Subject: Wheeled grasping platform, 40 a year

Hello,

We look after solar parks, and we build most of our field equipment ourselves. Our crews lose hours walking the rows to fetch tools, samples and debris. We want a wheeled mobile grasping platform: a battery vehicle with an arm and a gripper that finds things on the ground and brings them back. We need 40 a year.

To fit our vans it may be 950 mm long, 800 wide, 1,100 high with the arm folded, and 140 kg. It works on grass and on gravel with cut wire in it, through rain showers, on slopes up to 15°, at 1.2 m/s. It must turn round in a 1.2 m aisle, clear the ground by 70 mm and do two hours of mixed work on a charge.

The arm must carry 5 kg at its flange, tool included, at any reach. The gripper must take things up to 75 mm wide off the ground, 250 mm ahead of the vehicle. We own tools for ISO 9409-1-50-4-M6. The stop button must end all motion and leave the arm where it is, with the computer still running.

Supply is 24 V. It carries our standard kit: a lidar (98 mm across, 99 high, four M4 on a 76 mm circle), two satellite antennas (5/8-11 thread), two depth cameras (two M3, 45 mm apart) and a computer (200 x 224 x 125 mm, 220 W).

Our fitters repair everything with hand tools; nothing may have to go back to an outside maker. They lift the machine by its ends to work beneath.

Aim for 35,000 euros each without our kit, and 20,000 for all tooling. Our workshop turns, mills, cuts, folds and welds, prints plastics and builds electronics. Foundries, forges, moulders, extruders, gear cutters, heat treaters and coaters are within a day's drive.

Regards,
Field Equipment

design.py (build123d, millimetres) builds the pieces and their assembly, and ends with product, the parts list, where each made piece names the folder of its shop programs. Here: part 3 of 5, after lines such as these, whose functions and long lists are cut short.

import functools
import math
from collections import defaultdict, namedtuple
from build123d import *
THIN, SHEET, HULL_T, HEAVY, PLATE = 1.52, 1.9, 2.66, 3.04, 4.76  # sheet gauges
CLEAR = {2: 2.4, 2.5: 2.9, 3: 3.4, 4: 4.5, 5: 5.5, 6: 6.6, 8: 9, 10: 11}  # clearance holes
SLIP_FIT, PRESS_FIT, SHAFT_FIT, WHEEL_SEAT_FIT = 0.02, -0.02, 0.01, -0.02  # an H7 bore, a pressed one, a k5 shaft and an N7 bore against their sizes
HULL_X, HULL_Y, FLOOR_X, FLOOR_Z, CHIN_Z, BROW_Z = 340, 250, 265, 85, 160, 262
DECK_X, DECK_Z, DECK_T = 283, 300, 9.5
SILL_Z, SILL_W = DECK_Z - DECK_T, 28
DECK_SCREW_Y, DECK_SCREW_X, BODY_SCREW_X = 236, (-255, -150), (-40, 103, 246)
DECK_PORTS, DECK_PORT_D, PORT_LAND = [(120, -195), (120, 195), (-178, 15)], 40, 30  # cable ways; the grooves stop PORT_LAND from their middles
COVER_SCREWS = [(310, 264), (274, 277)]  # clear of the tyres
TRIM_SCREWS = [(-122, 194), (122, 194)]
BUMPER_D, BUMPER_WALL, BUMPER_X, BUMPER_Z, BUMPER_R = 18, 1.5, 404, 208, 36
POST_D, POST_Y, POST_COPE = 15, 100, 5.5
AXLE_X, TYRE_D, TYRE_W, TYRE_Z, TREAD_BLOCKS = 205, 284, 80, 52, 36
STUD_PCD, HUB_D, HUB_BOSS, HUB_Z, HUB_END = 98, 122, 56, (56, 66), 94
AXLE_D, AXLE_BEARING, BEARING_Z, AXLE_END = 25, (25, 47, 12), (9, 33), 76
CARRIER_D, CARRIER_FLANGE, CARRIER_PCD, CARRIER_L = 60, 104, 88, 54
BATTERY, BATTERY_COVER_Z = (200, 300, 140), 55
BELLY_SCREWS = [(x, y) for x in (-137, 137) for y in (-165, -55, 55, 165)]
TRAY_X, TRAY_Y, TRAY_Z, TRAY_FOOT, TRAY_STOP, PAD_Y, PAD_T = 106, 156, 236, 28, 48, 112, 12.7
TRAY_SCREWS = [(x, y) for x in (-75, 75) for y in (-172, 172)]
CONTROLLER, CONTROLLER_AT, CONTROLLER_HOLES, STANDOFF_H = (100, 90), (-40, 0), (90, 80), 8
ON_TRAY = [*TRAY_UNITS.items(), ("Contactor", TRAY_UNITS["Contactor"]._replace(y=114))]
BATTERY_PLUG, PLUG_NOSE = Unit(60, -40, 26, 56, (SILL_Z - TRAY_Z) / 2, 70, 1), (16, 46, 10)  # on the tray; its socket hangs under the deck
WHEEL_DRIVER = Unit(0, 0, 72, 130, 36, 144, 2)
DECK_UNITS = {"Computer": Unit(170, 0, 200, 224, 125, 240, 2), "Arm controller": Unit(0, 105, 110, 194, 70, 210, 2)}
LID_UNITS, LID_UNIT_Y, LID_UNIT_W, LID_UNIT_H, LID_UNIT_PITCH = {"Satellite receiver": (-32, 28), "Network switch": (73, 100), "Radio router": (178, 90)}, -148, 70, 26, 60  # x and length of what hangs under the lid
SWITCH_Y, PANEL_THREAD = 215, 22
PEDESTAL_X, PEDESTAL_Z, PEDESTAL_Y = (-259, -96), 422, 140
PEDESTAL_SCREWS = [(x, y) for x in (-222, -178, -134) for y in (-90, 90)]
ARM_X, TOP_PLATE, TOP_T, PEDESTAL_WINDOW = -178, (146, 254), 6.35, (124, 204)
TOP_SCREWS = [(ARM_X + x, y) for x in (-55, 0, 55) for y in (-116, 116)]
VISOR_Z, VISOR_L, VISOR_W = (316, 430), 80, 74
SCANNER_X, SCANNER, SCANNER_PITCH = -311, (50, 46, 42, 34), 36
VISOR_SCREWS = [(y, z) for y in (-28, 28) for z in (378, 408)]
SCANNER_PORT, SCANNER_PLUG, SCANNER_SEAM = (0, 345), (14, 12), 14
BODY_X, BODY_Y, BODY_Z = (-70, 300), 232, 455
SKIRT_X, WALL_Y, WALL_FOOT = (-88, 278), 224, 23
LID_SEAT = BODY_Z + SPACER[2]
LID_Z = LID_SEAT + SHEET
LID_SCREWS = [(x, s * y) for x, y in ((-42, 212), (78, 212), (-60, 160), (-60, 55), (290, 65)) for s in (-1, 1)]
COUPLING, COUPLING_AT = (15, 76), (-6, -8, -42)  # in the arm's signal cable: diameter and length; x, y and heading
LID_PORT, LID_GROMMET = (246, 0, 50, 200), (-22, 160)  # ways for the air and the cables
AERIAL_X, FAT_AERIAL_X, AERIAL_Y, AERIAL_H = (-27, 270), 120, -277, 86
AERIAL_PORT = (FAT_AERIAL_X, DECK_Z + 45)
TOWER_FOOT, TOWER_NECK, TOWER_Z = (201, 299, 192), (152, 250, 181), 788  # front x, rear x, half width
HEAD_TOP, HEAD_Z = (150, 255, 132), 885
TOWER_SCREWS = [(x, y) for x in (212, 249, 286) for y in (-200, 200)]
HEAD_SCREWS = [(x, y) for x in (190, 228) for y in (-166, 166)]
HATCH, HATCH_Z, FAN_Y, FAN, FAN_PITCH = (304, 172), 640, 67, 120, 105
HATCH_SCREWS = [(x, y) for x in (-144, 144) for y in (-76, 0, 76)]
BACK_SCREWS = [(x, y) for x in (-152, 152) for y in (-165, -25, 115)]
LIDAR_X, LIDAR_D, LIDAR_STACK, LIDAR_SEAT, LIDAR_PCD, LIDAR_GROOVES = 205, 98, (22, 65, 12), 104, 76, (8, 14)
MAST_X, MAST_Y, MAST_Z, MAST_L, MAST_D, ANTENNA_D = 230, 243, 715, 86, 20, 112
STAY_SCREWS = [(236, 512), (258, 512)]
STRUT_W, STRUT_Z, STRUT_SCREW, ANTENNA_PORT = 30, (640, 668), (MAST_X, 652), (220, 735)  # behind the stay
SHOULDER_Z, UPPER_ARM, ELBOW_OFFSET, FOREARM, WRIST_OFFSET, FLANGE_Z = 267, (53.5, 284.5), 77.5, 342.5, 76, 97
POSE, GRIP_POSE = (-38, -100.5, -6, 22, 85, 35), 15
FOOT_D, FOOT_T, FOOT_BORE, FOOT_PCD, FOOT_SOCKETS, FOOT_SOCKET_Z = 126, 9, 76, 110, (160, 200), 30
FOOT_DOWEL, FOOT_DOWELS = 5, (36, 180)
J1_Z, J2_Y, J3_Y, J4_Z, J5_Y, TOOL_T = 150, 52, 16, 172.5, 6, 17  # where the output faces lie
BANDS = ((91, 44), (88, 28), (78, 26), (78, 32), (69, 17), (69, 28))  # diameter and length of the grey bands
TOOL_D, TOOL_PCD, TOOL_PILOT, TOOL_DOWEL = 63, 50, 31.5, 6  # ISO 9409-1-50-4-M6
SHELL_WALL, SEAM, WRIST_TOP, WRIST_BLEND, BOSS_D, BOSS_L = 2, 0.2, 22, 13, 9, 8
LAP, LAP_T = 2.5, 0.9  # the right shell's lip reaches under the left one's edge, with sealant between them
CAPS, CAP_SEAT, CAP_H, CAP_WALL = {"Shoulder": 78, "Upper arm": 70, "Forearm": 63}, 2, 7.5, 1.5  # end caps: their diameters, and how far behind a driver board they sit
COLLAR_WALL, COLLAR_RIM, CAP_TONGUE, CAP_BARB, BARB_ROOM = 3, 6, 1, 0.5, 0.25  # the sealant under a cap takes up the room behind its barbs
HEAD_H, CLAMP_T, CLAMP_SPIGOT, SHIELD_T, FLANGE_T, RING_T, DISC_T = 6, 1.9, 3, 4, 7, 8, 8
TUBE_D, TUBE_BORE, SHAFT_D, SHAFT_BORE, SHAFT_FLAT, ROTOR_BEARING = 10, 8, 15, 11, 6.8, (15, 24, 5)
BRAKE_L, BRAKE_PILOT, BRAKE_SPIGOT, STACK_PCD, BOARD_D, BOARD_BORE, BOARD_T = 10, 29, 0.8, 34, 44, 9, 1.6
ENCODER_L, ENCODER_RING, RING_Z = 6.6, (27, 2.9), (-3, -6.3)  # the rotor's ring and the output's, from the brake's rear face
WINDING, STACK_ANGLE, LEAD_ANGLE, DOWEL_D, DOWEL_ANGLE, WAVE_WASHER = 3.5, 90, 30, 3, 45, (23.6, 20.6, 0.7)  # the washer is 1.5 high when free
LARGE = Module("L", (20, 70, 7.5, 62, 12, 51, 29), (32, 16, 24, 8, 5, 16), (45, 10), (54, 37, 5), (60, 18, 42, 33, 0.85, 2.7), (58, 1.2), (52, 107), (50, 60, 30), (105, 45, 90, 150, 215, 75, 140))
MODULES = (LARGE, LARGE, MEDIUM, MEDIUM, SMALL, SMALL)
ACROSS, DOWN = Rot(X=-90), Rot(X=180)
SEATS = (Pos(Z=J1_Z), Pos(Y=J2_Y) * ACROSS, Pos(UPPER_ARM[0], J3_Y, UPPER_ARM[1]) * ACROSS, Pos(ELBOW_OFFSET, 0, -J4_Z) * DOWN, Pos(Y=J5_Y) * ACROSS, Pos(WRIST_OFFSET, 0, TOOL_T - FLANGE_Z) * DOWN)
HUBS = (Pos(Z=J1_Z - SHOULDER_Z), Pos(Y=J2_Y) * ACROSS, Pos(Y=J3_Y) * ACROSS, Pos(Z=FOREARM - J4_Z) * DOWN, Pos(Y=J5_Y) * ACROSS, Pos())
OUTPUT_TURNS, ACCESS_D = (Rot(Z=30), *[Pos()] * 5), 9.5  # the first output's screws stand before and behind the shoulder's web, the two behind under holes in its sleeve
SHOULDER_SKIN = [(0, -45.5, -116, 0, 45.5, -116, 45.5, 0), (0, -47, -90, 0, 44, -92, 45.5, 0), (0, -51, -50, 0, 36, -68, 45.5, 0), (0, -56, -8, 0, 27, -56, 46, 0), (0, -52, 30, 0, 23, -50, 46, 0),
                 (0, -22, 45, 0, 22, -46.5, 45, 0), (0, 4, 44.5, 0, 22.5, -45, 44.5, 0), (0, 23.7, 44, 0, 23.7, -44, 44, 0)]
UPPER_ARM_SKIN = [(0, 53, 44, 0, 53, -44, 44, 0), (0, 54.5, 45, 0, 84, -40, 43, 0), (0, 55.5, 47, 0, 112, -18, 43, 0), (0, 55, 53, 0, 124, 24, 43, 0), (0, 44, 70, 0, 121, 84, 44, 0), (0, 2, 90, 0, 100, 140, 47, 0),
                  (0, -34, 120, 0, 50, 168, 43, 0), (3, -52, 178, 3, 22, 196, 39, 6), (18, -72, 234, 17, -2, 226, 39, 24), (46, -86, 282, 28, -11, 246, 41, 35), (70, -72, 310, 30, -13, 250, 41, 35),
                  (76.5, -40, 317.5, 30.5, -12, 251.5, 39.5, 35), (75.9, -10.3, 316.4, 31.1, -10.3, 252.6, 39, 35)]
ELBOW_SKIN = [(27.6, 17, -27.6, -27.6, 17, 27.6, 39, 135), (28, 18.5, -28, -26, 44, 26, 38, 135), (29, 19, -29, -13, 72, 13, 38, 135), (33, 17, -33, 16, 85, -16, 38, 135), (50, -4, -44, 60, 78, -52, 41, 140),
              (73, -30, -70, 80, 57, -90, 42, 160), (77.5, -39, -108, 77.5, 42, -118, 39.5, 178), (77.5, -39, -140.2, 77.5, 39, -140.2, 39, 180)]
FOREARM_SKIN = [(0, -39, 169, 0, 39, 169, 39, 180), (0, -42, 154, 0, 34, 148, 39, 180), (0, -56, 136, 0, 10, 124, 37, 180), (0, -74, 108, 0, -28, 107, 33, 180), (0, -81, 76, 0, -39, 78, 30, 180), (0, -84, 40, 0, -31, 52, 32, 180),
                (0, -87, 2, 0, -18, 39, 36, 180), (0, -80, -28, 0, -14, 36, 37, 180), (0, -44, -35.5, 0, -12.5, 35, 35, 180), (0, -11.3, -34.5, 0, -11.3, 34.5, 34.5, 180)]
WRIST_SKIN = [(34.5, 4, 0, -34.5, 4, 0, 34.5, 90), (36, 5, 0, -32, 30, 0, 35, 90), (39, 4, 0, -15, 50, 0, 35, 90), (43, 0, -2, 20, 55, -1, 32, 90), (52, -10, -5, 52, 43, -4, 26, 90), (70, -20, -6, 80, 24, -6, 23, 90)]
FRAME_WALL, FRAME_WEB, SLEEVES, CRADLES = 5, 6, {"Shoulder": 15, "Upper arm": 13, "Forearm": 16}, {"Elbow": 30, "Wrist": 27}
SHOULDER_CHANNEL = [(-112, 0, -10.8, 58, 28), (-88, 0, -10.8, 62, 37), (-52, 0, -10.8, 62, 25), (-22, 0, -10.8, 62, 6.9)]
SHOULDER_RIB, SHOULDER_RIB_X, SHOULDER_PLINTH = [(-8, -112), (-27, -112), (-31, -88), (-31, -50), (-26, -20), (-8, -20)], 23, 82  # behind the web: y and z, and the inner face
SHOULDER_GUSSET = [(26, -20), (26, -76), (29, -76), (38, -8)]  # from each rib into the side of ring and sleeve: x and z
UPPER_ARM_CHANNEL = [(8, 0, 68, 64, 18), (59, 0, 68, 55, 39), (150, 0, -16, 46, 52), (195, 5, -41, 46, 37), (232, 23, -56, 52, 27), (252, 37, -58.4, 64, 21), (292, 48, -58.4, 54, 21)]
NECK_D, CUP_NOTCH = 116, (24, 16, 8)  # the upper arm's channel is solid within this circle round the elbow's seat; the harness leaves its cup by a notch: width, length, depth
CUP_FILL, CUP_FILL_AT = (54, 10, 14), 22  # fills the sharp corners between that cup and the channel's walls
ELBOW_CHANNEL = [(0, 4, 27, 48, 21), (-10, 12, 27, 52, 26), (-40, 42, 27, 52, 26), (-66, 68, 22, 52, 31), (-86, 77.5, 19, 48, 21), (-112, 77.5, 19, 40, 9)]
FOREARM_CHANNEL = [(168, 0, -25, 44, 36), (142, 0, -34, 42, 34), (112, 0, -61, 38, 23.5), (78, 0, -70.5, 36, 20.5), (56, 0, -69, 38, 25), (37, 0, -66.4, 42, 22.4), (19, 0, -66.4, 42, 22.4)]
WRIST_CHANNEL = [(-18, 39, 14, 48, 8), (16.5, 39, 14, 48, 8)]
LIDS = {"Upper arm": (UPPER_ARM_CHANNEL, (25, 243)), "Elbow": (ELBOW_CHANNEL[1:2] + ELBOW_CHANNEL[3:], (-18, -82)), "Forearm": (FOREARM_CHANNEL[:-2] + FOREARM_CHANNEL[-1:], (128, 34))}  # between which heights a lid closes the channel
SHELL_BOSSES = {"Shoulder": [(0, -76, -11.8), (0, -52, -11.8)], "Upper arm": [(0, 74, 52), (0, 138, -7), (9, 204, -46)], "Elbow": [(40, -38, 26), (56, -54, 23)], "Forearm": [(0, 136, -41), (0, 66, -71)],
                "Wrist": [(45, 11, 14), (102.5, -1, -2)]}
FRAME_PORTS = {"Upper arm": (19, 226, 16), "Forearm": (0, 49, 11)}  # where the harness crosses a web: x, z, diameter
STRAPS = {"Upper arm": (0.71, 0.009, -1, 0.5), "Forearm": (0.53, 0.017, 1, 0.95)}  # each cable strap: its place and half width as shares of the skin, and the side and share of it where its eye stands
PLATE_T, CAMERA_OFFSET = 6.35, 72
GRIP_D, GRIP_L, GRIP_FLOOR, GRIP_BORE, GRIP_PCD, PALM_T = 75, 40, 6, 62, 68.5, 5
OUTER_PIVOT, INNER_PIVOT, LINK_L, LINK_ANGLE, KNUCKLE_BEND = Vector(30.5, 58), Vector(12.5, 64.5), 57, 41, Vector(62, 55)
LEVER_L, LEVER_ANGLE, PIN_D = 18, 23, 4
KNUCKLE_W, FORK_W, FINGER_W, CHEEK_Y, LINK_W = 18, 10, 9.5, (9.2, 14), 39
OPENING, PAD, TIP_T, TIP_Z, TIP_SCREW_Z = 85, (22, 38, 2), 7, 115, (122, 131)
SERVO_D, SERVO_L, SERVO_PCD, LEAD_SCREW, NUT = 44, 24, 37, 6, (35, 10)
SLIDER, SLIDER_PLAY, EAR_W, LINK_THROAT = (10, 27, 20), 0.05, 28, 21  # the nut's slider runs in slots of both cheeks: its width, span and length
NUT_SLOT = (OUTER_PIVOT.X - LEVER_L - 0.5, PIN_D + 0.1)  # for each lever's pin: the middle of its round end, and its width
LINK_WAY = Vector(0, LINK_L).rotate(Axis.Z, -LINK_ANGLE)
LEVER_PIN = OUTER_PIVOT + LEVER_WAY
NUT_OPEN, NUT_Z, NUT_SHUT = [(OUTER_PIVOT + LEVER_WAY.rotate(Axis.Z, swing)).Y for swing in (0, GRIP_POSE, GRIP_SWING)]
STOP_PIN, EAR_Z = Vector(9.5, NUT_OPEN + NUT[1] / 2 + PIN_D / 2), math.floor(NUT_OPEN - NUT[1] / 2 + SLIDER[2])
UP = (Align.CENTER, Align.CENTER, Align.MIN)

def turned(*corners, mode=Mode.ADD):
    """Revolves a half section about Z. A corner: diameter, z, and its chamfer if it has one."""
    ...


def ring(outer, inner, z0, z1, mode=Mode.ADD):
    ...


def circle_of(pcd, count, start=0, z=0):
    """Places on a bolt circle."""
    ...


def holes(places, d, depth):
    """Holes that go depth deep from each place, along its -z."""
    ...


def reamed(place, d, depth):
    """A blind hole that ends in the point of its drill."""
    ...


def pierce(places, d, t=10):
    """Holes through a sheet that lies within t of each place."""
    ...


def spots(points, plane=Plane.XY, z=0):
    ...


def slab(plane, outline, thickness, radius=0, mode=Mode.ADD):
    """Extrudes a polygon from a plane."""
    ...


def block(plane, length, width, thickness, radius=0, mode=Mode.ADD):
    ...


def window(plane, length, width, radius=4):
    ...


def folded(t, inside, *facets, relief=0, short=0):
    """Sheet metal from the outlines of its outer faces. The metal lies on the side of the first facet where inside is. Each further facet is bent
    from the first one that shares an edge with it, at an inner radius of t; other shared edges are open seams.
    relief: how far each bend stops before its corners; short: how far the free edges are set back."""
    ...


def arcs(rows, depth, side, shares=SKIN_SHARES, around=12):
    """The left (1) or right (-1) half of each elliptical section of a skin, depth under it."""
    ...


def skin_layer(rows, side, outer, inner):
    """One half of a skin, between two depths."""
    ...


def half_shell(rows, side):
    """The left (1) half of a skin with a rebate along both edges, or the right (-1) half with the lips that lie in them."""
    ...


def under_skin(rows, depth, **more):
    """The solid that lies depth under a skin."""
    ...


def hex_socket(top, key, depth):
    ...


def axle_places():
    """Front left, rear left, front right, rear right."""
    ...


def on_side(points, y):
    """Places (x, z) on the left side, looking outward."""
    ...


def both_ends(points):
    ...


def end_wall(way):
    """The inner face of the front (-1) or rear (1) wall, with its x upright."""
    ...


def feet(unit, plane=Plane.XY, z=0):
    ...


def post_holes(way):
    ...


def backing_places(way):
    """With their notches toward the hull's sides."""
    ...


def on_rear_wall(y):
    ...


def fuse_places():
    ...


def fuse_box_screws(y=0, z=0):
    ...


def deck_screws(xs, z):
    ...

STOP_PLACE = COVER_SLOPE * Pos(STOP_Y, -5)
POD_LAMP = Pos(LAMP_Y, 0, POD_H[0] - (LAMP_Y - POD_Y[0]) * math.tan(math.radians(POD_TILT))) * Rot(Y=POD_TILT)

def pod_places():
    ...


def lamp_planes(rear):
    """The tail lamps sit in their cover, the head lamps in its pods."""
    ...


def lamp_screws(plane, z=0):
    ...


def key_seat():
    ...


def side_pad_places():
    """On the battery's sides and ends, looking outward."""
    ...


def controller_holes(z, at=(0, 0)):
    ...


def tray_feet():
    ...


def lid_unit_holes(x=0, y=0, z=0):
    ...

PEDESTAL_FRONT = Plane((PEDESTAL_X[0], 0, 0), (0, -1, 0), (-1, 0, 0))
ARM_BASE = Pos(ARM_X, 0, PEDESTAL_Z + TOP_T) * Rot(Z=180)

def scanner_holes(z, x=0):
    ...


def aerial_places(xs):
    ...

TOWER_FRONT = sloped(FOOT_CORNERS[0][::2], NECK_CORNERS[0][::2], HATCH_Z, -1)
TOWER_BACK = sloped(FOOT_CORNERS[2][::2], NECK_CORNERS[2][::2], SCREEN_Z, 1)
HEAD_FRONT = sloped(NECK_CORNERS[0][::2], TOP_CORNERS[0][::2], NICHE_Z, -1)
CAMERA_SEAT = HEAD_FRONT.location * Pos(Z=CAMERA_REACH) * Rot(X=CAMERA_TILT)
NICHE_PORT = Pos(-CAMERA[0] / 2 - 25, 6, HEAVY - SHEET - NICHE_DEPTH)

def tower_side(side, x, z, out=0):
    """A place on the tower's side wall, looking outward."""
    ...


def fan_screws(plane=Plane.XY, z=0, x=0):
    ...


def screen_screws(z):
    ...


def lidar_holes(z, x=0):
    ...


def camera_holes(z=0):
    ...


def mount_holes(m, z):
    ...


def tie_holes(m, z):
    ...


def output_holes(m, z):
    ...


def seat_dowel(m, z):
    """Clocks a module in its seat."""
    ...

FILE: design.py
def ring_screw(r):
    """A set screw in an encoder ring, with its outer end at r."""
    return Pos(r, 0, ENCODER_RING[1] / 2) * Rot(Y=90)


def make_encoder_ring(bore):
    outer, wide = ENCODER_RING
    with BuildPart() as magnet:
        turned((bore + SLIP_FIT, 0), (outer, 0), (outer, wide), (bore + SLIP_FIT, wide, 0.3))
        holes([ring_screw(outer / 2)], 2, outer / 2)
    return magnet.part


def make_set_screw(d, length):
    with BuildPart() as screw:
        turned((0, -length), (d, -length, 0.12 * d), (d, 0), (0, 0))
        hex_socket(0, 0.45 * d, d)
    return screw.part


# ================================================================ Arm links
def make_arm_foot():
    m, (d, band) = MODULES[0], BANDS[0]
    top, seat = J1_Z - band - 0.3, J1_Z + m.seat_z
    with BuildPart() as foot:
        turned((FOOT_BORE, 0, 0.5), (FOOT_D, 0, 0.5), (FOOT_D, FOOT_T, 2), (d + 8, FOOT_T), (d + 3, FOOT_T + 4), (d, FOOT_T + 14), (d, top, 0.4), (m.d + 1, top, 0.4), (m.d + 1, seat), (m.can_d, seat, 0.5),
               (m.can_d, seat - RING_T), (FOOT_BORE, seat - RING_T - 5))
        holes(circle_of(FOOT_PCD, 5, 0, FOOT_T), CLEAR[5], FOOT_T)
        for place in foot_dowels():
            reamed(place * DOWN, FOOT_DOWEL + 0.03, 5.5)
        holes(mount_holes(m, seat), 3, RING_T + 2)
        reamed(seat_dowel(m, seat), DOWEL_D + 0.03, 5.5)
        holes(foot_sockets(), 12, 9)
    return foot.part


def foot_dowels(z=0):
    return [Rot(Z=angle) * Pos(FOOT_PCD / 2, 0, z) for angle in FOOT_DOWELS]


def foot_sockets():
    return [Rot(Z=angle) * Pos(BANDS[0][0] / 2, 0, FOOT_SOCKET_Z) * Rot(Y=90) for angle in FOOT_SOCKETS]


def trough(rows, wall=0, web=0):
    """A bar through the rows of a channel, or the room inside it, which has round corners."""
    sections = [Wire.make_polygon([(x + s * (w / 2 - wall), y + h, z) for s, h in ((-1, web), (1, web), (1, d + 2 * web), (-1, d + 2 * web))]) for z, x, y, w, d in rows]
    return Solid.make_loft([Face(section).fillet_2d(1.5, section.vertices()).outer_wire() if wall else section for section in sections], ruled=True)


def barrel(place, outer, inner, z0, z1):
    """A ring, or a rod if inner is 0, along the z of a place."""
    rod = Solid.make_cylinder(outer / 2, z1 - z0, Plane(place).offset(z0))
    return rod.cut(Solid.make_cylinder(inner / 2, z1 - z0, Plane(place).offset(z0))) if inner else rod

def module_room(n, seat):
    """What a module takes up behind its seat ring, with its plugs."""
    return [barrel(seat, n.can_d + 2, 0, n.brake_z - 1, n.seat_z - RING_T), barrel(seat, BOARD_D + 4, 0, n.board_z - 11, n.brake_z - 1)]


def access_holes():
    """Through the shoulder's sleeve, over the two screws behind its web."""
    spots_over = [(OUTPUT_TURNS[0] * place).position for place in output_holes(MODULES[0], 0)]
    return [Pos(spot) for spot in spots_over if spot.Y < SHOULDER_CHANNEL[0][2]]


def link_frame(name, joint, channel, wall=FRAME_WALL, cup=0, stock=0):
    """A cast frame: a disc on the output of the joint before, a channel, and a ring that seats the next module, with a sleeve or a half sleeve (cradle) behind it.
    cup: a wall round the disc. With stock it is the casting, before its faces and holes are machined."""
    m, n, hub, seat = MODULES[joint], MODULES[joint + 1], HUBS[joint] * OUTPUT_TURNS[joint], SEATS[joint + 1]
    back, sleeve, cradle = n.seat_z - RING_T, SLEEVES.get(name, 0), CRADLES.get(name, 0)
    with BuildPart() as frame:
        add(trough(channel))
        if wall:
            room = trough(channel[:-1] if name == "Forearm" else channel, wall, FRAME_WEB)  # the forearm's lid ends on a cross wall
            add(room.cut(barrel(seat, NECK_D, 0, back - 30, 0)) if name == "Upper arm" else room, mode=Mode.SUBTRACT)
        if name == "Shoulder":
            add(barrel(hub, SHOULDER_PLINTH, 0, 1.5, DISC_T))
            for side in (-1, 1):
                slab(Plane.YZ.offset(side * SHOULDER_RIB_X), SHOULDER_RIB, side * FRAME_WEB)
                slab(Plane.XZ.offset(-J2_Y - n.seat_z), [(side * x, z) for x, z in SHOULDER_GUSSET], RING_T + sleeve)
            block(Plane((0, 20, hub.position.Z + DISC_T + 8), (1, 0, 0), (0, -1, 0)), 18, 16, 40, 3, Mode.SUBTRACT)  # way for the harness
        if name == "Upper arm":
            block(Plane(hub * Pos(0, -CUP_FILL_AT, DISC_T + cup)), *CUP_FILL[:2], -CUP_FILL[2])
        add(barrel(hub, m.disc_d, 0, -stock, DISC_T + cup))
        if cup:
            hollow = barrel(hub, m.disc_d - 2 * FRAME_WALL, 0, DISC_T, 60)
            add(hollow.fillet(2, hollow.edges().filter_by(GeomType.CIRCLE)), mode=Mode.SUBTRACT)
        if name == "Upper arm":
            block(Plane(hub * Pos(0, (FRAME_WALL - m.disc_d) / 2, DISC_T + cup)), *CUP_NOTCH[:2], -CUP_NOTCH[2], mode=Mode.SUBTRACT)
        if name == "Wrist":
            block(Plane((WRIST_OFFSET - 25.5, 9, channel[0][0])), 7, 18, seat.position.Z - back + cradle - channel[0][0])  # gusset between plate and sleeve
        behind_ring = barrel(seat, n.can_d + 12, 0, back - sleeve - cradle, back)
        add(split(behind_ring, Plane.XZ, Keep.BOTTOM, mode=Mode.PRIVATE) if cradle else behind_ring)
        for x, z, y in SHELL_BOSSES[name]:
            add(barrel(Pos(x, y, z) * ACROSS, BOSS_D + 1, 0, 0, BOSS_L))
            add([barrel(Pos(x, y, z) * ACROSS, BOSS_D + 1, 0, *span) for span in ((-20, 0), (BOSS_L, BOSS_L + 20))], mode=Mode.SUBTRACT)
        add(module_room(n, seat), mode=Mode.SUBTRACT)
        if name in FRAME_PORTS:
            x, z, d = FRAME_PORTS[name]
            add(barrel(Pos(x, 0, z) * ACROSS, d, 0, -90, -30), mode=Mode.SUBTRACT)
        add(barrel(seat, n.d + 2, 0, n.seat_z + stock, 0), mode=Mode.SUBTRACT)
        add(barrel(seat, n.d, 0, back, n.seat_z + stock))
        if not (stock and cradle):
            add(barrel(seat, n.can_d - 2 * stock, 0, back, 0), mode=Mode.SUBTRACT)
        if not stock:
            holes([hub * place for place in output_holes(m, DISC_T)], CLEAR[m.output_m], DISC_T)
            holes([hub * Pos(Z=DISC_T)], TUBE_D + 0.03, DISC_T)
            reamed(hub * Pos(m.dowel_r, 0) * DOWN, DOWEL_D + 0.03, 5.5)
            holes([seat * place for place in mount_holes(n, n.seat_z)], 3, RING_T + 2 * (n is LARGE))
            reamed(seat * seat_dowel(n, n.seat_z), DOWEL_D + 0.03, 5.5)
            for place in tie_holes(n, n.seat_z) * (n is not LARGE):  # room for the tips of the module's own screws
                reamed(seat * place, CLEAR[3], 1.5)
            holes([Pos(x, y + BOSS_L, z) * ACROSS for x, z, y in SHELL_BOSSES[name]], CLEAR[3], BOSS_L)
            if name == "Shoulder":
                pierce(access_holes(), ACCESS_D, n.d / 2 + 2)
    return frame.part


def make_shoulder_frame(stock=0):
    return link_frame("Shoulder", 0, SHOULDER_CHANNEL, stock=stock)


def make_upper_arm_frame(stock=0):
    return link_frame("Upper arm", 1, UPPER_ARM_CHANNEL, cup=26, stock=stock)


def make_elbow_frame(stock=0):
    return link_frame("Elbow", 2, ELBOW_CHANNEL, cup=25, stock=stock)


def make_forearm_frame(stock=0):
    return link_frame("Forearm", 3, FOREARM_CHANNEL, stock=stock)


def make_wrist_frame(stock=0):
    return link_frame("Wrist", 4, WRIST_CHANNEL, wall=0, cup=10, stock=stock)


def make_frame_lid(name):
    """Is welded on the rims of a channel, 1 inside their edges, and closes it to a box. The left shell's bosses pass through its slots."""
    channel, (first, last) = LIDS[name]
    rims = [(x, y + d + 0.2, z, w / 2 - 1) for z, x, y, w, d in channel]
    row = lambda z: next([p + (q - p) * (z - a[2]) / (b[2] - a[2]) for p, q in zip(a, b)] for a, b in zip(rims, rims[1:]) if (a[2] - z) * (b[2] - z) <= 0)
    rows = [row(first), *[rim for rim in rims if (rim[2] - first) * (rim[2] - last) < 0], row(last)]
    edges = [[(x - half, y, z), (x + half, y, z)] for x, y, z, half in rows]
    with BuildPart() as lid:
        folded(SHEET, (0, 300, 0), *[[*a, *b[::-1]] for a, b in zip(edges, edges[1:])])
        for x, z, _ in (boss for boss in SHELL_BOSSES[name] if (boss[1] - first) * (boss[1] - last) < 0):
            slope = Vector(0, row(z + 1)[1] - row(z)[1], 1)
            window(Plane((x, row(z)[1] + SHEET * slope.length / 2, z), (1, 0, 0), slope.cross(Vector(1, 0, 0))), BOSS_D + 1, math.ceil((BOSS_D + 1) * slope.length + SHEET * abs(slope.Y)), 4)
    return lid.part


def shell_bosses(name, side, limit):
    """Bosses from the frame out into the wall, which limit is the outer half of. The right shell takes the screws' heads, the left one their threads."""
    for x, z, y in SHELL_BOSSES[name]:
        root = Pos(x, y + BOSS_L * (side > 0), z) * Rot(X=-90 * side)
        add(min(barrel(root, BOSS_D, 0, 0, 130).cut(limit).solids(), key=lambda solid: (solid.center() - root.position).length))
        add([barrel(root, 2.3, 0, 0, 8.5)] if side > 0 else [barrel(root, CLEAR[3], 0, 0, 4), barrel(root, 6.2, 0, 4, 130)], mode=Mode.SUBTRACT)


def cap_seat(name):
    """Where a link's end cap sits, behind the driver board of the module that the link carries; z looks outward."""
    joint = list(SKINS).index(name) + 1
    return SEATS[joint] * Pos(Z=MODULES[joint].board_z - BOARD_T - CAP_SEAT) * DOWN


def make_link_shell(name, side):
    """The left (1) or right (-1) white shell of a link. A right one has a collar for its end cap, with a rim that the cap's barbs catch behind."""
    rows = SKINS[name]
    with BuildPart() as shell:
        add(half_shell(rows, side))
        shell_bosses(name, side, skin_layer(rows, side, -1, SHELL_WALL / 2))
        if side < 0 and name in CAPS:
            seat, d = cap_seat(name), CAPS[name]
            collar = barrel(seat, d, d - 2 * COLLAR_WALL, -45, 0).cut(skin_layer(rows, side, SHELL_WALL / 2, 2 * SHELL_WALL))
            add(min(collar.solids(), key=lambda solid: (solid.center() - seat.position).length))
            add(barrel(seat, d - 2 * SHELL_WALL, 0, -45, 10), mode=Mode.SUBTRACT)
            add(barrel(seat, d - SHELL_WALL, d - 2 * COLLAR_WALL, -COLLAR_RIM, 0))
    return shell.part


def make_end_cap(name):
    """Snaps into its collar on six tongues, on a bead of sealant; a blade in the notch prises it off."""
    d, length, catch = CAPS[name], COLLAR_RIM + 3, COLLAR_RIM + BARB_ROOM
    skirt = d - 2 * (COLLAR_WALL + SEAM)
    inside, barb = skirt - 2 * CAP_TONGUE, skirt + 2 * (SEAM + CAP_BARB)
    with BuildPart() as cap:
        Cylinder(d / 2, CAP_H, align=UP)
        fillet(cap.edges().sort_by(Axis.Z)[-1], CAP_H - 1)
        hollow = barrel(Pos(), inside, 0, 0, CAP_H - CAP_WALL)
        add(hollow.fillet(3, hollow.edges().sort_by(Axis.Z)[-1:]), mode=Mode.SUBTRACT)
        turned((inside, 0), (skirt, 0), (skirt, -catch), (barb, -catch), (barb, -catch - CAP_BARB), (skirt - 0.4, -length), (inside, -length))
        with Locations(*circle_of(skirt, 6, 30, -length)):
            Box(12, 0.38 * skirt, length, align=UP, mode=Mode.SUBTRACT)
        block(Plane((0, d / 2, 0)), 6, 2, 0.8, mode=Mode.SUBTRACT)
    return cap.part


@functools.cache
def wrist_body(depth):
    """The wrist under its skin: the dome on the fifth joint, and the barrel of the sixth."""
    d, band = BANDS[5]
    with BuildPart() as body:
        with Locations((WRIST_OFFSET, 0, TOOL_T - FLANGE_Z + band + 0.3 - depth)):
            Cylinder(d / 2 - depth, WRIST_TOP + FLANGE_Z - TOOL_T - band - 0.3, align=UP, rotation=(0, 0, -60))
        fillet(body.edges().sort_by(Axis.Z)[-1], 7 - depth)
        add(under_skin(WRIST_SKIN, depth))
    return body.part


def wrist_blend(steps=12):
    """Fills the crease between dome and barrel, and runs out toward the parting and the barrel's top."""
    tube, dome = wrist_body(0).faces().filter_by(GeomType.CYLINDER)[0], under_skin(WRIST_SKIN, 0).faces().filter_by(GeomType.BSPLINE)
    crease, sections = Wire([edge for edge in tube.edges().filter_by(GeomType.BSPLINE) if (edge @ 0.5).Z < 0]), []
    for k in range(steps + 1):
        share, reach = 0.24 + 0.72 * k / steps, 1 + WRIST_BLEND * math.sin(math.pi * k / steps)
        point = crease @ share
        a, b = tube.normal_at(point), dome.sort_by_distance(point)[0].normal_at(point)
        ends = [face.closest_points(point + (n - m * n.dot(m)).normalized() * reach)[0] - m * SEAM for face, m, n in ((tube, a, b), (Shell(dome), b, a))]
        start, end, corner, root = [p.project_to_plane(Plane(point, z_dir=crease % share)) for p in (*ends, point - (a + b) * SEAM, point - (a + b) * (1 + reach / 4))]
        sections.append(Wire([Edge.make_bezier(start, corner, end), Edge.make_line(end, root), Edge.make_line(root, start)]))
    return Solid.make_loft(sections)


def make_wrist_shell(side):
    """The lap stops at the throat between dome and barrel, where it would lock."""
    parting, foot, play = J5_Y - 2, TOOL_T - FLANGE_Z + BANDS[5][1] + 0.3, SEAM * (side > 0)
    throat = Solid.make_box(58 - play, 20, 100, Plane((0, 0, play - 40)))
    lap = lambda depth, reach: wrist_body(depth) & Solid.make_box(100, reach + 1, 100, Plane((30, parting - 1, foot - (side > 0)))).cut(throat)
    with BuildPart() as shell:
        add(wrist_body(0))
        split(bisect_by=Plane.XZ.offset(-parting - play), keep=Keep.BOTTOM if side > 0 else Keep.TOP)
        add(barrel(ACROSS, BANDS[4][0] + 5, 0, -20, J5_Y + 1), mode=Mode.SUBTRACT)  # room for the fifth joint's band
        if side < 0:
            split(bisect_by=Plane.YZ.offset(WRIST_OFFSET - BANDS[5][0] / 2 - 0.5))
            add(lap(SHELL_WALL - LAP_T, LAP))
        else:
            add(wrist_blend())
            add(lap(LAP_T, LAP + SEAM), mode=Mode.SUBTRACT)
        add(wrist_body(SHELL_WALL), mode=Mode.SUBTRACT)
        if side > 0:
            block(Plane((35, 0, 0), (1, 0, 0), (0, 1, 0)), 20, 40, J5_Y + 4, mode=Mode.SUBTRACT)  # room for the frame
        shell_bosses("Wrist", side, Solid.make_box(200, 200, 200, Plane((-50, -100, -100))).cut(wrist_body(SHELL_WALL / 2)))
    return shell.part


def strap_eye(name):
    """Where the outer cables pass a strap, with z along the link."""
    share, half, side, around = STRAPS[name]
    before, here, after = [arc @ around for arc in arcs(SKINS[name], -6.5, side, shares=(share - half, share, share + half))]
    return Plane(here, z_dir=after - before).location


def make_cable_strap(name):
    share, half, _, _ = STRAPS[name]
    with BuildPart() as strap:
        add(under_skin(SKINS[name], -2, shares=[share + k * half for k in (-1, 0, 1)]))
        add(under_skin(SKINS[name], -0.1, shares=[share + k * half for k in (-2, -1, 0, 1, 2)]), mode=Mode.SUBTRACT)
        add(barrel(strap_eye(name), 12, 9, -2, 2))
    return strap.part


def make_tool_flange():
    """To ISO 9409-1-50-4-M6, with its 63 h8 register and its 6 H7 hole; a lip covers the band's face."""
    m, d, register = MODULES[5], BANDS[5][0], TOOL_D - SLIP_FIT
    with BuildPart() as flange:
        turned((TUBE_D + 0.03, 0, 0.3), (m.head_d, 0), (m.head_d, 1), (d, 1, 0.4), (d, 4, 0.4), (register, 4), (register, TOOL_T, 1), (TOOL_PILOT, TOOL_T, 0.5), (TOOL_PILOT, DISC_T), (TUBE_D + 0.03, DISC_T))
        holes(output_holes(m, DISC_T), CLEAR[3], DISC_T)
        reamed(Pos(m.dowel_r, 0) * DOWN, DOWEL_D + 0.03, 5.5)
        holes(circle_of(TOOL_PCD, 4, 45, TOOL_T), 6, 12)
        reamed(Pos(TOOL_PCD / 2, 0, TOOL_T), TOOL_DOWEL + 0.01, 8)
        holes([TOOL_SOCKET], 8, 8)
        holes([TOOL_SOCKET], 5, 18)
    return flange.part


SKINS = {"Shoulder": SHOULDER_SKIN, "Upper arm": UPPER_ARM_SKIN, "Elbow": ELBOW_SKIN, "Forearm": FOREARM_SKIN}
TOOL_SOCKET = Rot(Z=-110) * Pos(TOOL_D / 2, 0, 10.7) * Rot(Y=90)


# ================================================================ Gripper, with its right-hand finger as it stands when open
def link_plate(width, *bars, blend=0):
    """A flat link from bars (from, to, radius) in the x-z plane."""
    with BuildSketch(Plane.XZ, mode=Mode.PRIVATE) as outline:
        for a, b, radius in bars:
            with Locations(Pos((a + b) / 2) * Rot(Z=math.degrees(math.atan2((b - a).Y, (b - a).X)))):
                SlotCenterToCenter((b - a).length, 2 * radius)
        if blend:
            offset(amount=blend)
            offset(amount=-blend)
    extrude(outline.sketch, amount=width / 2, both=True)


def pin_holes(points, d):
    pierce(spots([tuple(p) for p in points], Plane.XZ), d, 30)


def camera_on_plate():
    return Pos(0, CAMERA_OFFSET, PLATE_T)


def flange_holes(z):
    return circle_of(TOOL_PCD, 4, 45, z)


def make_camera_plate():
    with BuildPart() as plate:
        with BuildSketch() as outline:
            Circle(BANDS[5][0] / 2)
            with Locations((0, CAMERA_OFFSET / 2)):
                Rectangle(44, CAMERA_OFFSET)
            with Locations((0, CAMERA_OFFSET + 3)):
                Rectangle(72, 32)
            fillet([v for v in outline.vertices() if v.Y > 10], 6)
        extrude(amount=PLATE_T)
        holes([Pos(Z=PLATE_T)], TOOL_PILOT, PLATE_T)
        holes([Pos(0, TOOL_PCD / 2, PLATE_T)], TOOL_DOWEL + SLIP_FIT, PLATE_T)
        holes(flange_holes(PLATE_T), CLEAR[6], PLATE_T)
        holes([camera_on_plate() * place for place in camera_holes()], CLEAR[3], PLATE_T)
    return plate.part


GRIP_SOCKET = Rot(Z=-35) * Pos(GRIP_D / 2, 0, 12) * Rot(Y=90)


def make_gripper_base():
    with BuildPart() as base:
        turned((20, -PLATE_T - 3), (TOOL_PILOT - 0.05, -PLATE_T - 3, 0.5), (TOOL_PILOT - 0.05, 0), (GRIP_D, 0, 0.8), (GRIP_D, GRIP_L, 0.4), (GRIP_BORE, GRIP_L, 0.5), (GRIP_BORE, GRIP_FLOOR), (20, GRIP_FLOOR))
        holes(flange_holes(GRIP_FLOOR), CLEAR[6], GRIP_FLOOR)
        holes([Pos(0, TOOL_PCD / 2, GRIP_FLOOR)], TOOL_DOWEL + PRESS_FIT, GRIP_FLOOR)
        holes(circle_of(GRIP_PCD, 4, 45, GRIP_L), 3, 9)
        holes([GRIP_SOCKET], 8, 8)
    return base.part


def both_fingers(point):
    return [point, Vector(-point.X, point.Y)]


def make_gripper_palm():
    top = GRIP_L + PALM_T
    with BuildPart() as palm:
        for y in (-1, 1):
            cheek = Plane((0, y * sum(CHEEK_Y) / 2, top))
            block(cheek, 69, CHEEK_Y[1] - CHEEK_Y[0], INNER_PIVOT.Y + 5 - top)
            block(cheek, EAR_W, CHEEK_Y[1] - CHEEK_Y[0], EAR_Z - top)
        block(Plane.XY.offset(top), SLIDER[0], LINK_W, EAR_Z - top, mode=Mode.SUBTRACT)
        ring(GRIP_D, 12, GRIP_L, top)
        holes(circle_of(GRIP_PCD, 4, 45, top) + circle_of(SERVO_PCD, 2, 90, top), CLEAR[3], PALM_T)
        pin_holes([*both_fingers(OUTER_PIVOT), *both_fingers(INNER_PIVOT), *both_fingers(STOP_PIN)], PIN_D + PRESS_FIT)
    return palm.part


def make_knuckle():
    tip = OUTER_PIVOT + LINK_WAY
    with BuildPart() as knuckle:
        link_plate(KNUCKLE_W, (OUTER_PIVOT, KNUCKLE_BEND, 6.5), (KNUCKLE_BEND, tip, 6.5), (OUTER_PIVOT, LEVER_PIN, 4.5), blend=3.5)
        block(Plane((tip.X, 0, tip.Y - 9)), 30, FORK_W, 20, mode=Mode.SUBTRACT)
        block(Plane((OUTER_PIVOT.X - 22, 0, GRIP_L)), 30, FORK_W, 40, 3.5, Mode.SUBTRACT)
        pin_holes([OUTER_PIVOT], PIN_D + 0.03)
        pin_holes([LEVER_PIN, tip], PIN_D + PRESS_FIT)
    return knuckle.part


def make_inner_link():
    with BuildPart() as link:
        link_plate(LINK_W, (Vector(), Vector(0, LINK_L), 5))
        block(Plane.YZ.offset(-6), 2 * CHEEK_Y[1] + 0.4, 2 * LINK_THROAT, 12, 3.5, Mode.SUBTRACT)
        block(Plane(Plane.YZ.offset(-6).location * Pos(0, LINK_L)), FORK_W, 26, 12, 3.5, Mode.SUBTRACT)
        pin_holes([Vector()], PIN_D + 0.03)
        pin_holes([Vector(0, LINK_L)], PIN_D + PRESS_FIT)
    return link.part


FINGER_X = OPENING / 2 + PAD[2] + TIP_T  # the face that the tip is screwed to


def tip_screws(x):
    return [Pos(x, 0, z) * Rot(Y=90) for z in TIP_SCREW_Z]


def make_finger():
    outer, inner, top = OUTER_PIVOT + LINK_WAY, INNER_PIVOT + LINK_WAY, TIP_SCREW_Z[1] + 5
    outline = [(inner.X - 5, inner.Y - 4), (outer.X + 2, outer.Y - 6.5), (outer.X + 6.5, outer.Y + 3), (FINGER_X + 6, TIP_Z + 1), (FINGER_X + 6, top), (FINGER_X, top), (FINGER_X, TIP_Z - 2), (inner.X - 5, TIP_Z - 2)]
    with BuildPart() as finger:
        with BuildSketch(Plane.XZ) as shape:
            Polygon(*outline, align=None)
            fillet(shape.vertices(), 2)
        extrude(amount=FINGER_W / 2, both=True)
        pin_holes([outer, inner], PIN_D + 0.03)
        holes(tip_screws(FINGER_X + 6), CLEAR[3], 6)
    return finger.part


def pad_plane(x):
    return Plane((x, 0, TIP_Z + PAD[1] / 2), (0, 1, 0), (1, 0, 0))


def make_finger_tip():
    with BuildPart() as tip:
        block(pad_plane(FINGER_X - TIP_T), *PAD[:2], TIP_T, 2)
        holes(tip_screws(FINGER_X), 3, TIP_T)
    return tip.part


def make_finger_pad():
    with BuildPart() as pad:
        block(Plane.XY, *PAD, 2)
    return pad.part


def make_gripper_nut():
    """A crossbar for the two levers, on a slider that takes the moment when one finger meets the work first."""
    wide, span, length = SLIDER
    with BuildPart() as nut:
        with BuildSketch(Plane.XZ):
            Rectangle(*NUT)
            with Locations((-NUT[0] / 2, 0), (NUT[0] / 2, 0)):
                SlotCenterToCenter(NUT[0] - 2 * NUT_SLOT[0], NUT_SLOT[1], mode=Mode.SUBTRACT)
        extrude(amount=FINGER_W / 2, both=True)
        block(Plane.XY.offset(-NUT[1] / 2), wide - SLIDER_PLAY, span, length, 0.5)
        fillet([edge for edge in nut.edges().filter_by(Axis.Z) if abs(edge.center().X) < wide / 2 and abs(edge.center().Y) < FINGER_W], 3.2)
        holes([Pos(Z=length - NUT[1] / 2)], LEAD_SCREW, length)
        reamed(Pos(Z=length - NUT[1] / 2), CLEAR[LEAD_SCREW], length - 2 * LEAD_SCREW)
    return nut.part


def make_gripper_servo():
    with BuildPart() as servo:
        turned((0, -SERVO_L), (SERVO_D, -SERVO_L, 1), (SERVO_D, 0), (11.9, 0), (11.9, 3, 0.4), (8.1, 3), (8.1, -10.1), (0, -10.1))
        holes(circle_of(SERVO_PCD, 2, 90), 3, 7)
    return servo.part


def make_lead_screw():
    with BuildPart() as screw:
        turned((0, -10), (8, -10), (8, 3), (LEAD_SCREW, 3), (LEAD_SCREW, STOP_PIN.Y - GRIP_L, 0.5), (0, STOP_PIN.Y - GRIP_L))
    return screw.part


# ================================================================ Putting it together
at, bodies, joins, standard = defaultdict(list), defaultdict(list, chassis=[]), [], {}
joints, drives, couples, loops = [], [], [], []
WHEELS = ("front left wheel", "rear left wheel", "front right wheel", "rear right wheel")
LINKS = ("chassis", "shoulder", "upper arm", "elbow", "forearm", "wrist", "hand")
AXES = ("base", "shoulder", "elbow", "forearm roll", "wrist pitch", "tool roll")
LINK_AT = [ARM_BASE]
for seat, hub, angle in zip(SEATS, HUBS, POSE):
    LINK_AT.append(LINK_AT[-1] * seat * Rot(Z=angle) * hub.inverse())
PLATE_AT = LINK_AT[6] * Pos(Z=TOOL_T) * Rot(Z=-90)
GRIPPER_AT = PLATE_AT * Pos(Z=PLATE_T)
GRIP_SHUT, GRIP_OPEN = round(NUT_SHUT - NUT_Z, 2), round(NUT_OPEN - NUT_Z, 2)
COUPLING_PLACE = Pos(*COUPLING_AT[:2], LID_Z + COUPLING[0] / 2) * Rot(Z=COUPLING_AT[2]) * Rot(Y=90)


def point_of(place, point=(0, 0, 0)):
    return [round(c, 3) for c in (place * Pos(point)).position]


def way_of(place, way=(0, 0, 1)):
    return [round(c, 5) + 0.0 for c in (place * Pos(way)).position - place.position]


class Group:
    """Pieces that are put together in order. Places are given in the group's frame.
    Moves lead out from a piece's place: a number along its own z, three numbers in its own frame, a Vector in the group's."""

    def __init__(self, name, frame=Pos(), body="chassis"):
        self.name, self.frame, self.body, self.steps = name, frame, body, []

    def copy(self, name, place, body=None):
        at[name].append(self.frame * place)
        bodies[body or self.body].append(f"{name}-{len(at[name])}")
        return f"{name}-{len(at[name])}"

    def step(self, copies, place, moves):
        moves = [way_of(self.frame, move) if isinstance(move, Vector) else way_of(self.frame * place, move if isinstance(move, tuple) else (0, 0, move)) for move in moves]
        how = {"path": moves} if len(moves) > 1 else {"from": list(Vector(moves[0]).normalized()), "travel": round(Vector(moves[0]).length, 1)} if moves else {}
        self.steps.append({"put": copies, **how})

    def put(self, name, place=Pos(), *moves, body=None, along=(), **joined):
        """One copy, with the other parts of its unit along. A keyword names a join and the copy that it goes to."""
        copy = self.copy(name, place, body)
        self.step([copy, *along], place, moves)
        joins.extend([copy, other, kind] for kind, other in joined.items())
        return copy

    def several(self, name, places, *moves, body=None):
        """Copies that come the same way go in one step."""
        alike = defaultdict(list)
        for place in places:
            alike[tuple(round(c, 2) for c in way_of(place))].append(place)
        for group in alike.values():
            self.step([self.copy(name, place, body) for place in group], group[0], moves)

    def screws(self, head, d, length, places, *moves, body=None):
        name = f"{head} screw M{d}x{length}"
        standard[name] = f"{dict(Cap='ISO4762', Button='ISO7380', Countersunk='ISO10642')[head]} M{d}x{length}"
        self.several(name, places, *(moves or [length + 2]), body=body)

    def dowel(self, d, length, place, tight_in, body=None):
        standard[f"Dowel {d}x{length}"] = f"ISO2338 {d}x{length}"
        return self.put(f"Dowel {d}x{length}", place, length + 8, body=body, press=tight_in)

    def clinch(self, d, places, sheet, *moves):
        standard[f"Clinch nut M{d}"] = f"CLINCH M{d}"
        first = len(self.steps)
        self.several(f"Clinch nut M{d}", places, *(moves or [12]))
        joins.extend([copy, sheet, "press"] for step in self.steps[first:] for copy in step["put"])

    def bearing(self, name, place, move, turns_with, **joined):
        """Both rings in one step; gives the outer and the inner one."""
        inner = self.copy(f"{name} inner ring", place, turns_with)
        return self.put(f"{name} outer ring", place, move, along=[inner], **joined), inner

    def take(self, group, *moves):
        """A group that was built aside; the moves are given in its frame."""
        self.steps.append({"group": group.name, "steps": group.steps})
        self.step(["@" + group.name], self.frame.inverse() * group.frame, moves)


def behind(places, thickness):
    """The same places on the far face of a wall, looking the other way."""
    return [place * Pos(Z=-thickness) * DOWN for place in places]


def hinge(name, on, moves, place, **more):
    joints.append({"name": name, "type": "hinge", "on": on, "moves": moves, "at": point_of(place), "axis": way_of(place), **more})


def fit_wheel_drive(robot, wheel, axle):
    unit = Group(f"{wheel} axle", axle)
    carrier = unit.put("Axle carrier")
    rings = [unit.bearing("Wheel bearing", Pos(Z=BEARING_Z[0]), -30, wheel, press=carrier)]
    unit.put("Bearing spacer", Pos(Z=BEARING_Z[0] + AXLE_BEARING[2]), 40, body=wheel)
    rings.append(unit.bearing("Wheel bearing", Pos(Z=BEARING_Z[1]), 30, wheel, press=carrier))
    shaft = unit.put("Axle", Pos(), -85, body=wheel)
    joins.extend([inner, shaft, "press"] for _, inner in rings)
    unit.put("Axle key", key_seat().location, 4, (35, 0, 0), body=wheel)
    unit.put("Axle seal", Pos(Z=CARRIER_L - 8), 40, press=carrier)
    robot.take(unit, 20)
    output = robot.copy("Wheel motor shaft", axle, wheel)
    motor = robot.put("Wheel motor", axle, -64, Vector(0, 0, 230), along=[output])
    robot.screws("Cap", 6, 20, [axle * place for place in circle_of(CARRIER_PCD, 4, 45, 10)], 70)
    robot.put("Wheel hub", axle, 40, body=wheel)
    robot.put("Axle washer", axle * Pos(Z=AXLE_END + 1), 25, body=wheel)
    robot.screws("Cap", 8, 20, [axle * Pos(Z=AXLE_END + 1 + PLATE)], 35, body=wheel)
    robot.several("Wheel stud", [axle * place for place in circle_of(STUD_PCD, 4, 0, HUB_Z[0] + 30)], 35, body=wheel)
    hinge(wheel, "chassis", wheel, Pos(axle.position) * ACROSS)
    drives.append({"joint": wheel, "by": [motor, output], "rated": 31, "peak": 60, "speed": 600, "brake": True})


def fit_wheel(robot, wheel, axle):
    unit = Group(wheel, axle, wheel)
    unit.put("Tyre", Pos(Z=TYRE_Z), 90, press=unit.put("Rim"))
    robot.take(unit, 80)
    for name, z in (("Wheel washer", 10), ("Wheel nut", 12)):
        robot.several(name, [axle * place for place in circle_of(STUD_PCD, 4, 0, HUB_Z[1] + z)], 20, body=wheel)


def fit_cased_unit(group, name, unit, z, length, *moves):
    group.put(name, Pos(unit.x, unit.y, z), *moves)
    group.screws("Button", 4, length, feet(unit, z=z + 2.5))


def fit_panel_part(group, name, place, thickness):
    group.put(name, place, 60)
    group.put("Panel nut", place * Pos(Z=-thickness) * DOWN, 50)

def fit_power(robot):
    """Battery and power tray stand on the belly plate, and come out with it from below, with the robot lifted by its bumpers onto its trestles."""
    for way in (-1, 1):
        robot.put("Wheel driver", end_wall(way).location, (150, 0, 0))
        robot.screws("Button", 4, 12, behind(feet(WHEEL_DRIVER, end_wall(way)), HULL_T))
        robot.several("Lock nut", feet(WHEEL_DRIVER, end_wall(way), 2.5), 12)
    for name, y in (("Main switch", -SWITCH_Y), ("Charging socket", SWITCH_Y)):
        fit_panel_part(robot, name, on_rear_wall(y), HULL_T)
    for name, seat in fuse_places().items():
        robot.put(name, seat, 40)
        robot.screws("Button", 4, 8, [seat * place for place in fuse_box_screws(z=3)])
    cassette, tray = Group("power cassette"), Group("power tray")
    cassette.put("Belly plate")
    battery = cassette.put("Battery", Pos(Z=FLOOR_Z), 20)
    for y in (-PAD_Y, PAD_Y):
        cassette.put("Battery pad", Pos(0, y, FLOOR_Z + BATTERY[2]), 20, glue=battery)
    for place in side_pad_places():
        cassette.put("Battery side pad", place, 10, glue=battery)
    bridge = tray.put("Battery tray")
    tray.clinch(5, spots(TRAY_SCREWS, z=FLOOR_Z + SHEET), bridge)
    tray.clinch(4, behind(tray_feet(), SHEET), bridge)
    tray.clinch(3, behind(controller_holes(TRAY_Z, CONTROLLER_AT), SHEET), bridge)
    for name, unit in (*ON_TRAY, ("Battery plug", BATTERY_PLUG)):
        fit_cased_unit(tray, name, unit, TRAY_Z, 8, 20)
    tray.several("Standoff", controller_holes(TRAY_Z, CONTROLLER_AT), 15)
    tray.put("Controller board", Pos(*CONTROLLER_AT, TRAY_Z + STANDOFF_H), 50)
    tray.screws("Button", 3, 6, controller_holes(TRAY_Z + STANDOFF_H + BOARD_T, CONTROLLER_AT))
    cassette.take(tray, 160)
    cassette.screws("Button", 5, 8, behind(spots(TRAY_SCREWS, z=FLOOR_Z), HULL_T))
    robot.take(cassette, -200)
    robot.screws("Button", 5, 8, behind(spots(BELLY_SCREWS, z=FLOOR_Z), HULL_T))


def fit_end(robot, way):
    """The bumper, and the yellow cover with its lamps, of the front (-1) or the rear (1)."""
    end, name = Rot(Z=90 - 90 * way), "front" if way < 0 else "rear"
    bumper, middle = Group(f"{name} bumper", end), Pos(BUMPER_X, 0, BUMPER_Z)
    bows = [bumper.put("Bumper bow", middle)]
    bows.append(bumper.put("Bumper bow", middle * DOWN, (0, 30, 0), weld=bows[0]))
    for bow, y in zip(bows, (POST_Y, -POST_Y)):
        for z in (-BUMPER_R, BUMPER_R):
            bumper.put("Bumper post", Pos(HULL_X, y, BUMPER_Z + z) * Rot(Y=90), -30, weld=bow)
    robot.take(bumper, (40, 0, 0))
    robot.screws("Cap", 8, 20, [place * Pos(Z=PLATE) for place in post_holes(way)])
    cover = Group(f"{name} cover with lamps", end)
    sheet = cover.put(f"{name.capitalize()} cover")
    if way > 0:
        cover.clinch(3, behind([place for plane in lamp_planes(rear=True) for place in lamp_screws(plane)], THIN), sheet)
        fit_panel_part(cover, "Stop button", STOP_PLACE, THIN)
    else:
        for k, place in enumerate(pod_places(), 1):
            pod = Group(f"lamp pod {k}", end * place)
            pod.clinch(3, behind(lamp_screws(Plane(POD_LAMP)), THIN), pod.put("Lamp pod", weld=sheet))
            cover.take(pod, 20)
    for plane in lamp_planes(rear=way > 0):
        lamp = "Head lamp" if way < 0 else "Tail lamp"
        cover.put(lamp, plane.location, 30, along=[cover.copy(f"{lamp} lens", plane.location)])
        cover.screws("Button", 3, 6, lamp_screws(plane, 2.5))
    robot.take(cover, 80)
    robot.screws("Button", 4, 8, [turn * place for turn in (Pos(), Rot(Z=180)) for place in on_side(both_ends(COVER_SCREWS), HULL_Y + THIN) if (turn * place).position.X * way > 0])


def fit_hull(robot):
    pan = robot.put("Hull pan")
    robot.clinch(5, spots(BELLY_SCREWS, z=FLOOR_Z + HULL_T), pan)
    robot.clinch(4, behind([seat * place for seat in fuse_places().values() for place in fuse_box_screws()], HULL_T), pan)
    for place in backing_places(-1) + backing_places(1):
        robot.put("Backing plate", place, 20, weld=pan)
    for name, turn in (("left", Pos()), ("right", Rot(Z=180))):
        wall = Group(f"{name} hull side")
        side = wall.put("Hull side", turn, weld=pan)
        wall.clinch(5, [place * DOWN for place in deck_screws(DECK_SCREW_X + BODY_SCREW_X, SILL_Z - HULL_T) if (turn * place).position.Y < 0], side)
        wall.clinch(4, [turn * place for place in behind(on_side(both_ends(COVER_SCREWS) + TRIM_SCREWS, HULL_Y), HULL_T)], side)
        robot.take(wall, tuple(way_of(turn, (0, -40, 0))))
    for wheel, axle in zip(WHEELS, axle_places()):
        fit_wheel_drive(robot, wheel, axle)
    robot.put("Belly edging", Pos(Z=FLOOR_Z), 10, glue=pan)
    fit_power(robot)
    for way in (-1, 1):
        fit_end(robot, way)
    for turn in (Pos(), Rot(Z=180)):
        robot.put("Side trim", turn, (0, -100, 0))
        robot.screws("Button", 4, 8, [turn * place for place in on_side(TRIM_SCREWS, HULL_Y + THIN)])
    for wheel, axle in zip(WHEELS, axle_places()):
        fit_wheel(robot, wheel, axle)
    top = Group("deck")
    deck = top.put("Deck")
    top.put("Battery socket", Pos(BATTERY_PLUG.x, BATTERY_PLUG.y, SILL_Z) * DOWN, 20)
    top.screws("Button", 4, 10, behind(feet(BATTERY_PLUG, z=SILL_Z), 2.5))
    robot.take(top, 50)
    for place in spots(DECK_PORTS, z=DECK_Z):
        robot.put("Deck grommet", place, 20, press=deck)
    robot.screws("Button", 5, 16, deck_screws(DECK_SCREW_X, DECK_Z))
    for turn in (Pos(), Rot(Z=180)):
        robot.put("Deck seal", turn, 15, glue=deck)
    for x in SKIRT_X:
        robot.put("Skirt seal", Pos(x - 0.5, 0, DECK_Z), 10, glue=deck)


def fit_pedestal(robot):
    unit = Group("pedestal")
    shell = unit.put("Pedestal")
    unit.clinch(5, behind(spots(TOP_SCREWS, z=PEDESTAL_Z), HEAVY), shell)
    for turn in (Pos(), Pos(2 * ARM_X, 0) * Rot(Z=180)):
        unit.put("Pedestal foot", turn, (0, -20, 0), weld=shell)
    front = unit.put("Pedestal front", Pos(), (-40, 0, 0), weld=shell)
    unit.clinch(4, behind(spots(VISOR_SCREWS, PEDESTAL_FRONT), HEAVY), front)
    unit.put("Pedestal back", Pos(), (20, 0, 0), weld=shell)
    unit.put("Sensor grommet", spots([SCANNER_PORT], PEDESTAL_FRONT)[0], 20, press=front)
    unit.put("Scanner visor", Pos(), (-20, 0, 0))
    unit.screws("Button", 4, 8, spots(VISOR_SCREWS, PEDESTAL_FRONT, HULL_T))
    seat = Pos(SCANNER_X, 0, VISOR_Z[0] + HULL_T)
    unit.put("Planar lidar", seat, (-70, 0, 0), along=[unit.copy("Planar lidar dome", seat)])
    unit.screws("Button", 3, 6, [place * DOWN for place in scanner_holes(VISOR_Z[0], SCANNER_X)])
    robot.take(unit, 30)
    robot.screws("Cap", 6, 12, spots(PEDESTAL_SCREWS, z=DECK_Z + HEAVY))
    robot.put("Top plate", Pos(), 20)
    robot.screws("Cap", 5, 12, spots(TOP_SCREWS, z=PEDESTAL_Z + TOP_T))


def fit_body(robot):
    for name, unit in DECK_UNITS.items():
        fit_cased_unit(robot, name, unit, DECK_Z, 10, 140)
    body = Group("body")
    shell = body.put("Body shell")
    body.clinch(4, [place * DOWN for place in spots(LID_SCREWS + TOWER_SCREWS, z=BODY_Z - SHEET)], shell)
    for name in ("Left body wall", "Right body wall"):
        wall = body.put(name, Pos(), (16, 0, -160), weld=shell)
    joins.append([body.put("Body skirt", Pos(), (20, 0, -30), weld=wall), "Left body wall-1", "weld"])
    body.put("Aerial grommet", on_side([AERIAL_PORT], WALL_Y)[0], 12, press="Left body wall-1")
    for name, xs in (("Stub aerial", AERIAL_X), ("Cellular aerial", [FAT_AERIAL_X])):
        body.several(name, aerial_places(xs), 20)
        body.several("Aerial nut", [place * Pos(Z=-SHEET) * DOWN for place in aerial_places(xs)], 15)
    robot.take(body, 150)
    for side in (-1, 1):
        robot.screws("Button", 5, 16, spots([(x, side * DECK_SCREW_Y) for x in BODY_SCREW_X], z=DECK_Z + SHEET), 18, (0, 80 * side, 0))
    robot.put("Lid gasket", Pos(), 10, glue=shell)
    for place in spots(LID_SCREWS + TOWER_SCREWS, z=BODY_Z):
        robot.put("Lid spacer", place, 10, glue=shell)
    lid = Group("lid")
    panel = lid.put("Body lid")
    for name, (x, _) in LID_UNITS.items():
        lid.put(name, Pos(x, LID_UNIT_Y, LID_SEAT), -20)
        lid.screws("Button", 4, 8, lid_unit_holes(x, LID_UNIT_Y, LID_Z))
    lid.put("Lid grommet", Pos(*LID_GROMMET, LID_Z), 15, press=panel)
    lid.put("Port edging", Pos(*LID_PORT[:2], LID_Z), 15)
    robot.take(lid, 40)
    robot.screws("Button", 4, 8, spots(LID_SCREWS, z=LID_Z))
    robot.put("Cable coupling", COUPLING_PLACE, Vector(0, 0, 20), rests="Body lid-1")


def fit_tower(robot):
    tower = Group("tower")
    front = tower.put("Tower front")
    tower.clinch(3, behind(spots(HATCH_SCREWS, TOWER_FRONT), THIN), front)
    for side, name in ((-1, "Left tower side"), (1, "Right tower side")):
        wall = tower.put(name, Pos(), (10, 40 * side, 0), weld=front)
        tower.clinch(3, [place for place in behind(spots(BACK_SCREWS, TOWER_BACK), THIN) if place.position.Y * side > 0], wall)
        tower.clinch(4, behind([tower_side(side, x, z) for x, z in (*STAY_SCREWS, STRUT_SCREW)], THIN), wall)
        tower.put("Antenna grommet", tower_side(side, *ANTENNA_PORT), 12, press=wall)
    hatch = Group("fan hatch", TOWER_FRONT.location)
    hatch.put("Fan hatch")
    for x in (-FAN_Y, FAN_Y):
        hatch.put("Fan", Pos(x, 0), -20)
        hatch.put("Fan guard", Pos(x, 0, THIN), 20)
        hatch.screws("Cap", 4, 40, fan_screws(z=THIN + 6, x=x))
        hatch.several("Lock nut", behind(fan_screws(x=x), 25), 12)
    tower.take(hatch, 40)
    tower.screws("Button", 3, 6, spots(HATCH_SCREWS, TOWER_FRONT, THIN))
    head = Group("tower head")
    shell = head.put("Tower head")
    for side in (-1, 1):
        head.clinch(4, spots([(x, y) for x, y in HEAD_SCREWS if y * side > 0], z=TOWER_Z + SHEET), shell, 4, Vector(0, -40 * side, 0), -30)
    seat = Pos(LIDAR_X, 0, HEAD_Z + PLATE)
    head.put("Lidar seat", Pos(LIDAR_X, 0, HEAD_Z), 20)
    head.put("Lidar", seat, 20, along=[head.copy(name, seat) for name in ("Lidar window", "Lidar cap")])
    head.screws("Button", 4, 12, [place * DOWN for place in lidar_holes(HEAD_Z - SHEET, LIDAR_X)], 110)
    niche = head.put("Camera niche", HEAD_FRONT.location, -25, Vector(0, 0, -110), glue=shell)
    head.put("Sensor grommet", HEAD_FRONT.location * NICHE_PORT, 30, press=niche)
    head.put("Depth camera", CAMERA_SEAT, 20, along=[head.copy("Depth camera glass", CAMERA_SEAT)])
    head.screws("Cap", 3, 10, [CAMERA_SEAT * place * DOWN for place in camera_holes(-6)], 45)
    tower.take(head, 30)
    for side, name in ((-1, "Left antenna stay"), (1, "Right antenna stay")):
        tower.screws("Button", 4, 6, [Pos(x, y, TOWER_Z - THIN) * DOWN for x, y in HEAD_SCREWS if y * side > 0], 10, Vector(0, -60 * side, 0), Vector(120, 0, 0))
        stay = Group(name.lower())
        stay.put(name)
        strut = Group(f"{name.lower()}'s strut", Pos(MAST_X, 0) * Rot(Z=90 - 90 * side) * Pos(-MAST_X, 0))
        strut.put("Antenna strut")
        strut.screws("Cap", 8, 16, behind([Pos(MAST_X, MAST_Y, MAST_Z)], SHEET + HULL_T))
        stay.take(strut, -14, (0, -90, 0))
        stay.put("Antenna mast", Pos(MAST_X, side * MAST_Y, MAST_Z), 20)
        stay.put("Satellite antenna", Pos(MAST_X, side * MAST_Y, MAST_Z + MAST_L), 30)
        tower.take(stay, (0, 40 * side, 0))
        tower.screws("Button", 4, 8, [tower_side(side, x, z, SHEET) for x, z in STAY_SCREWS] + [tower_side(side, *STRUT_SCREW, HULL_T)], 70)
    back = Group("tower back", TOWER_BACK.location)
    back.put("Tower back")
    back.put("Screen", Pos(Z=THIN), 30)
    back.screws("Button", 3, 6, [place * DOWN for place in screen_screws(0)])
    tower.take(back, 40)
    tower.screws("Button", 3, 6, spots(BACK_SCREWS, TOWER_BACK, THIN))
    robot.take(tower, 30)
    robot.screws("Button", 4, 10, spots(TOWER_SCREWS, z=LID_Z + THIN))
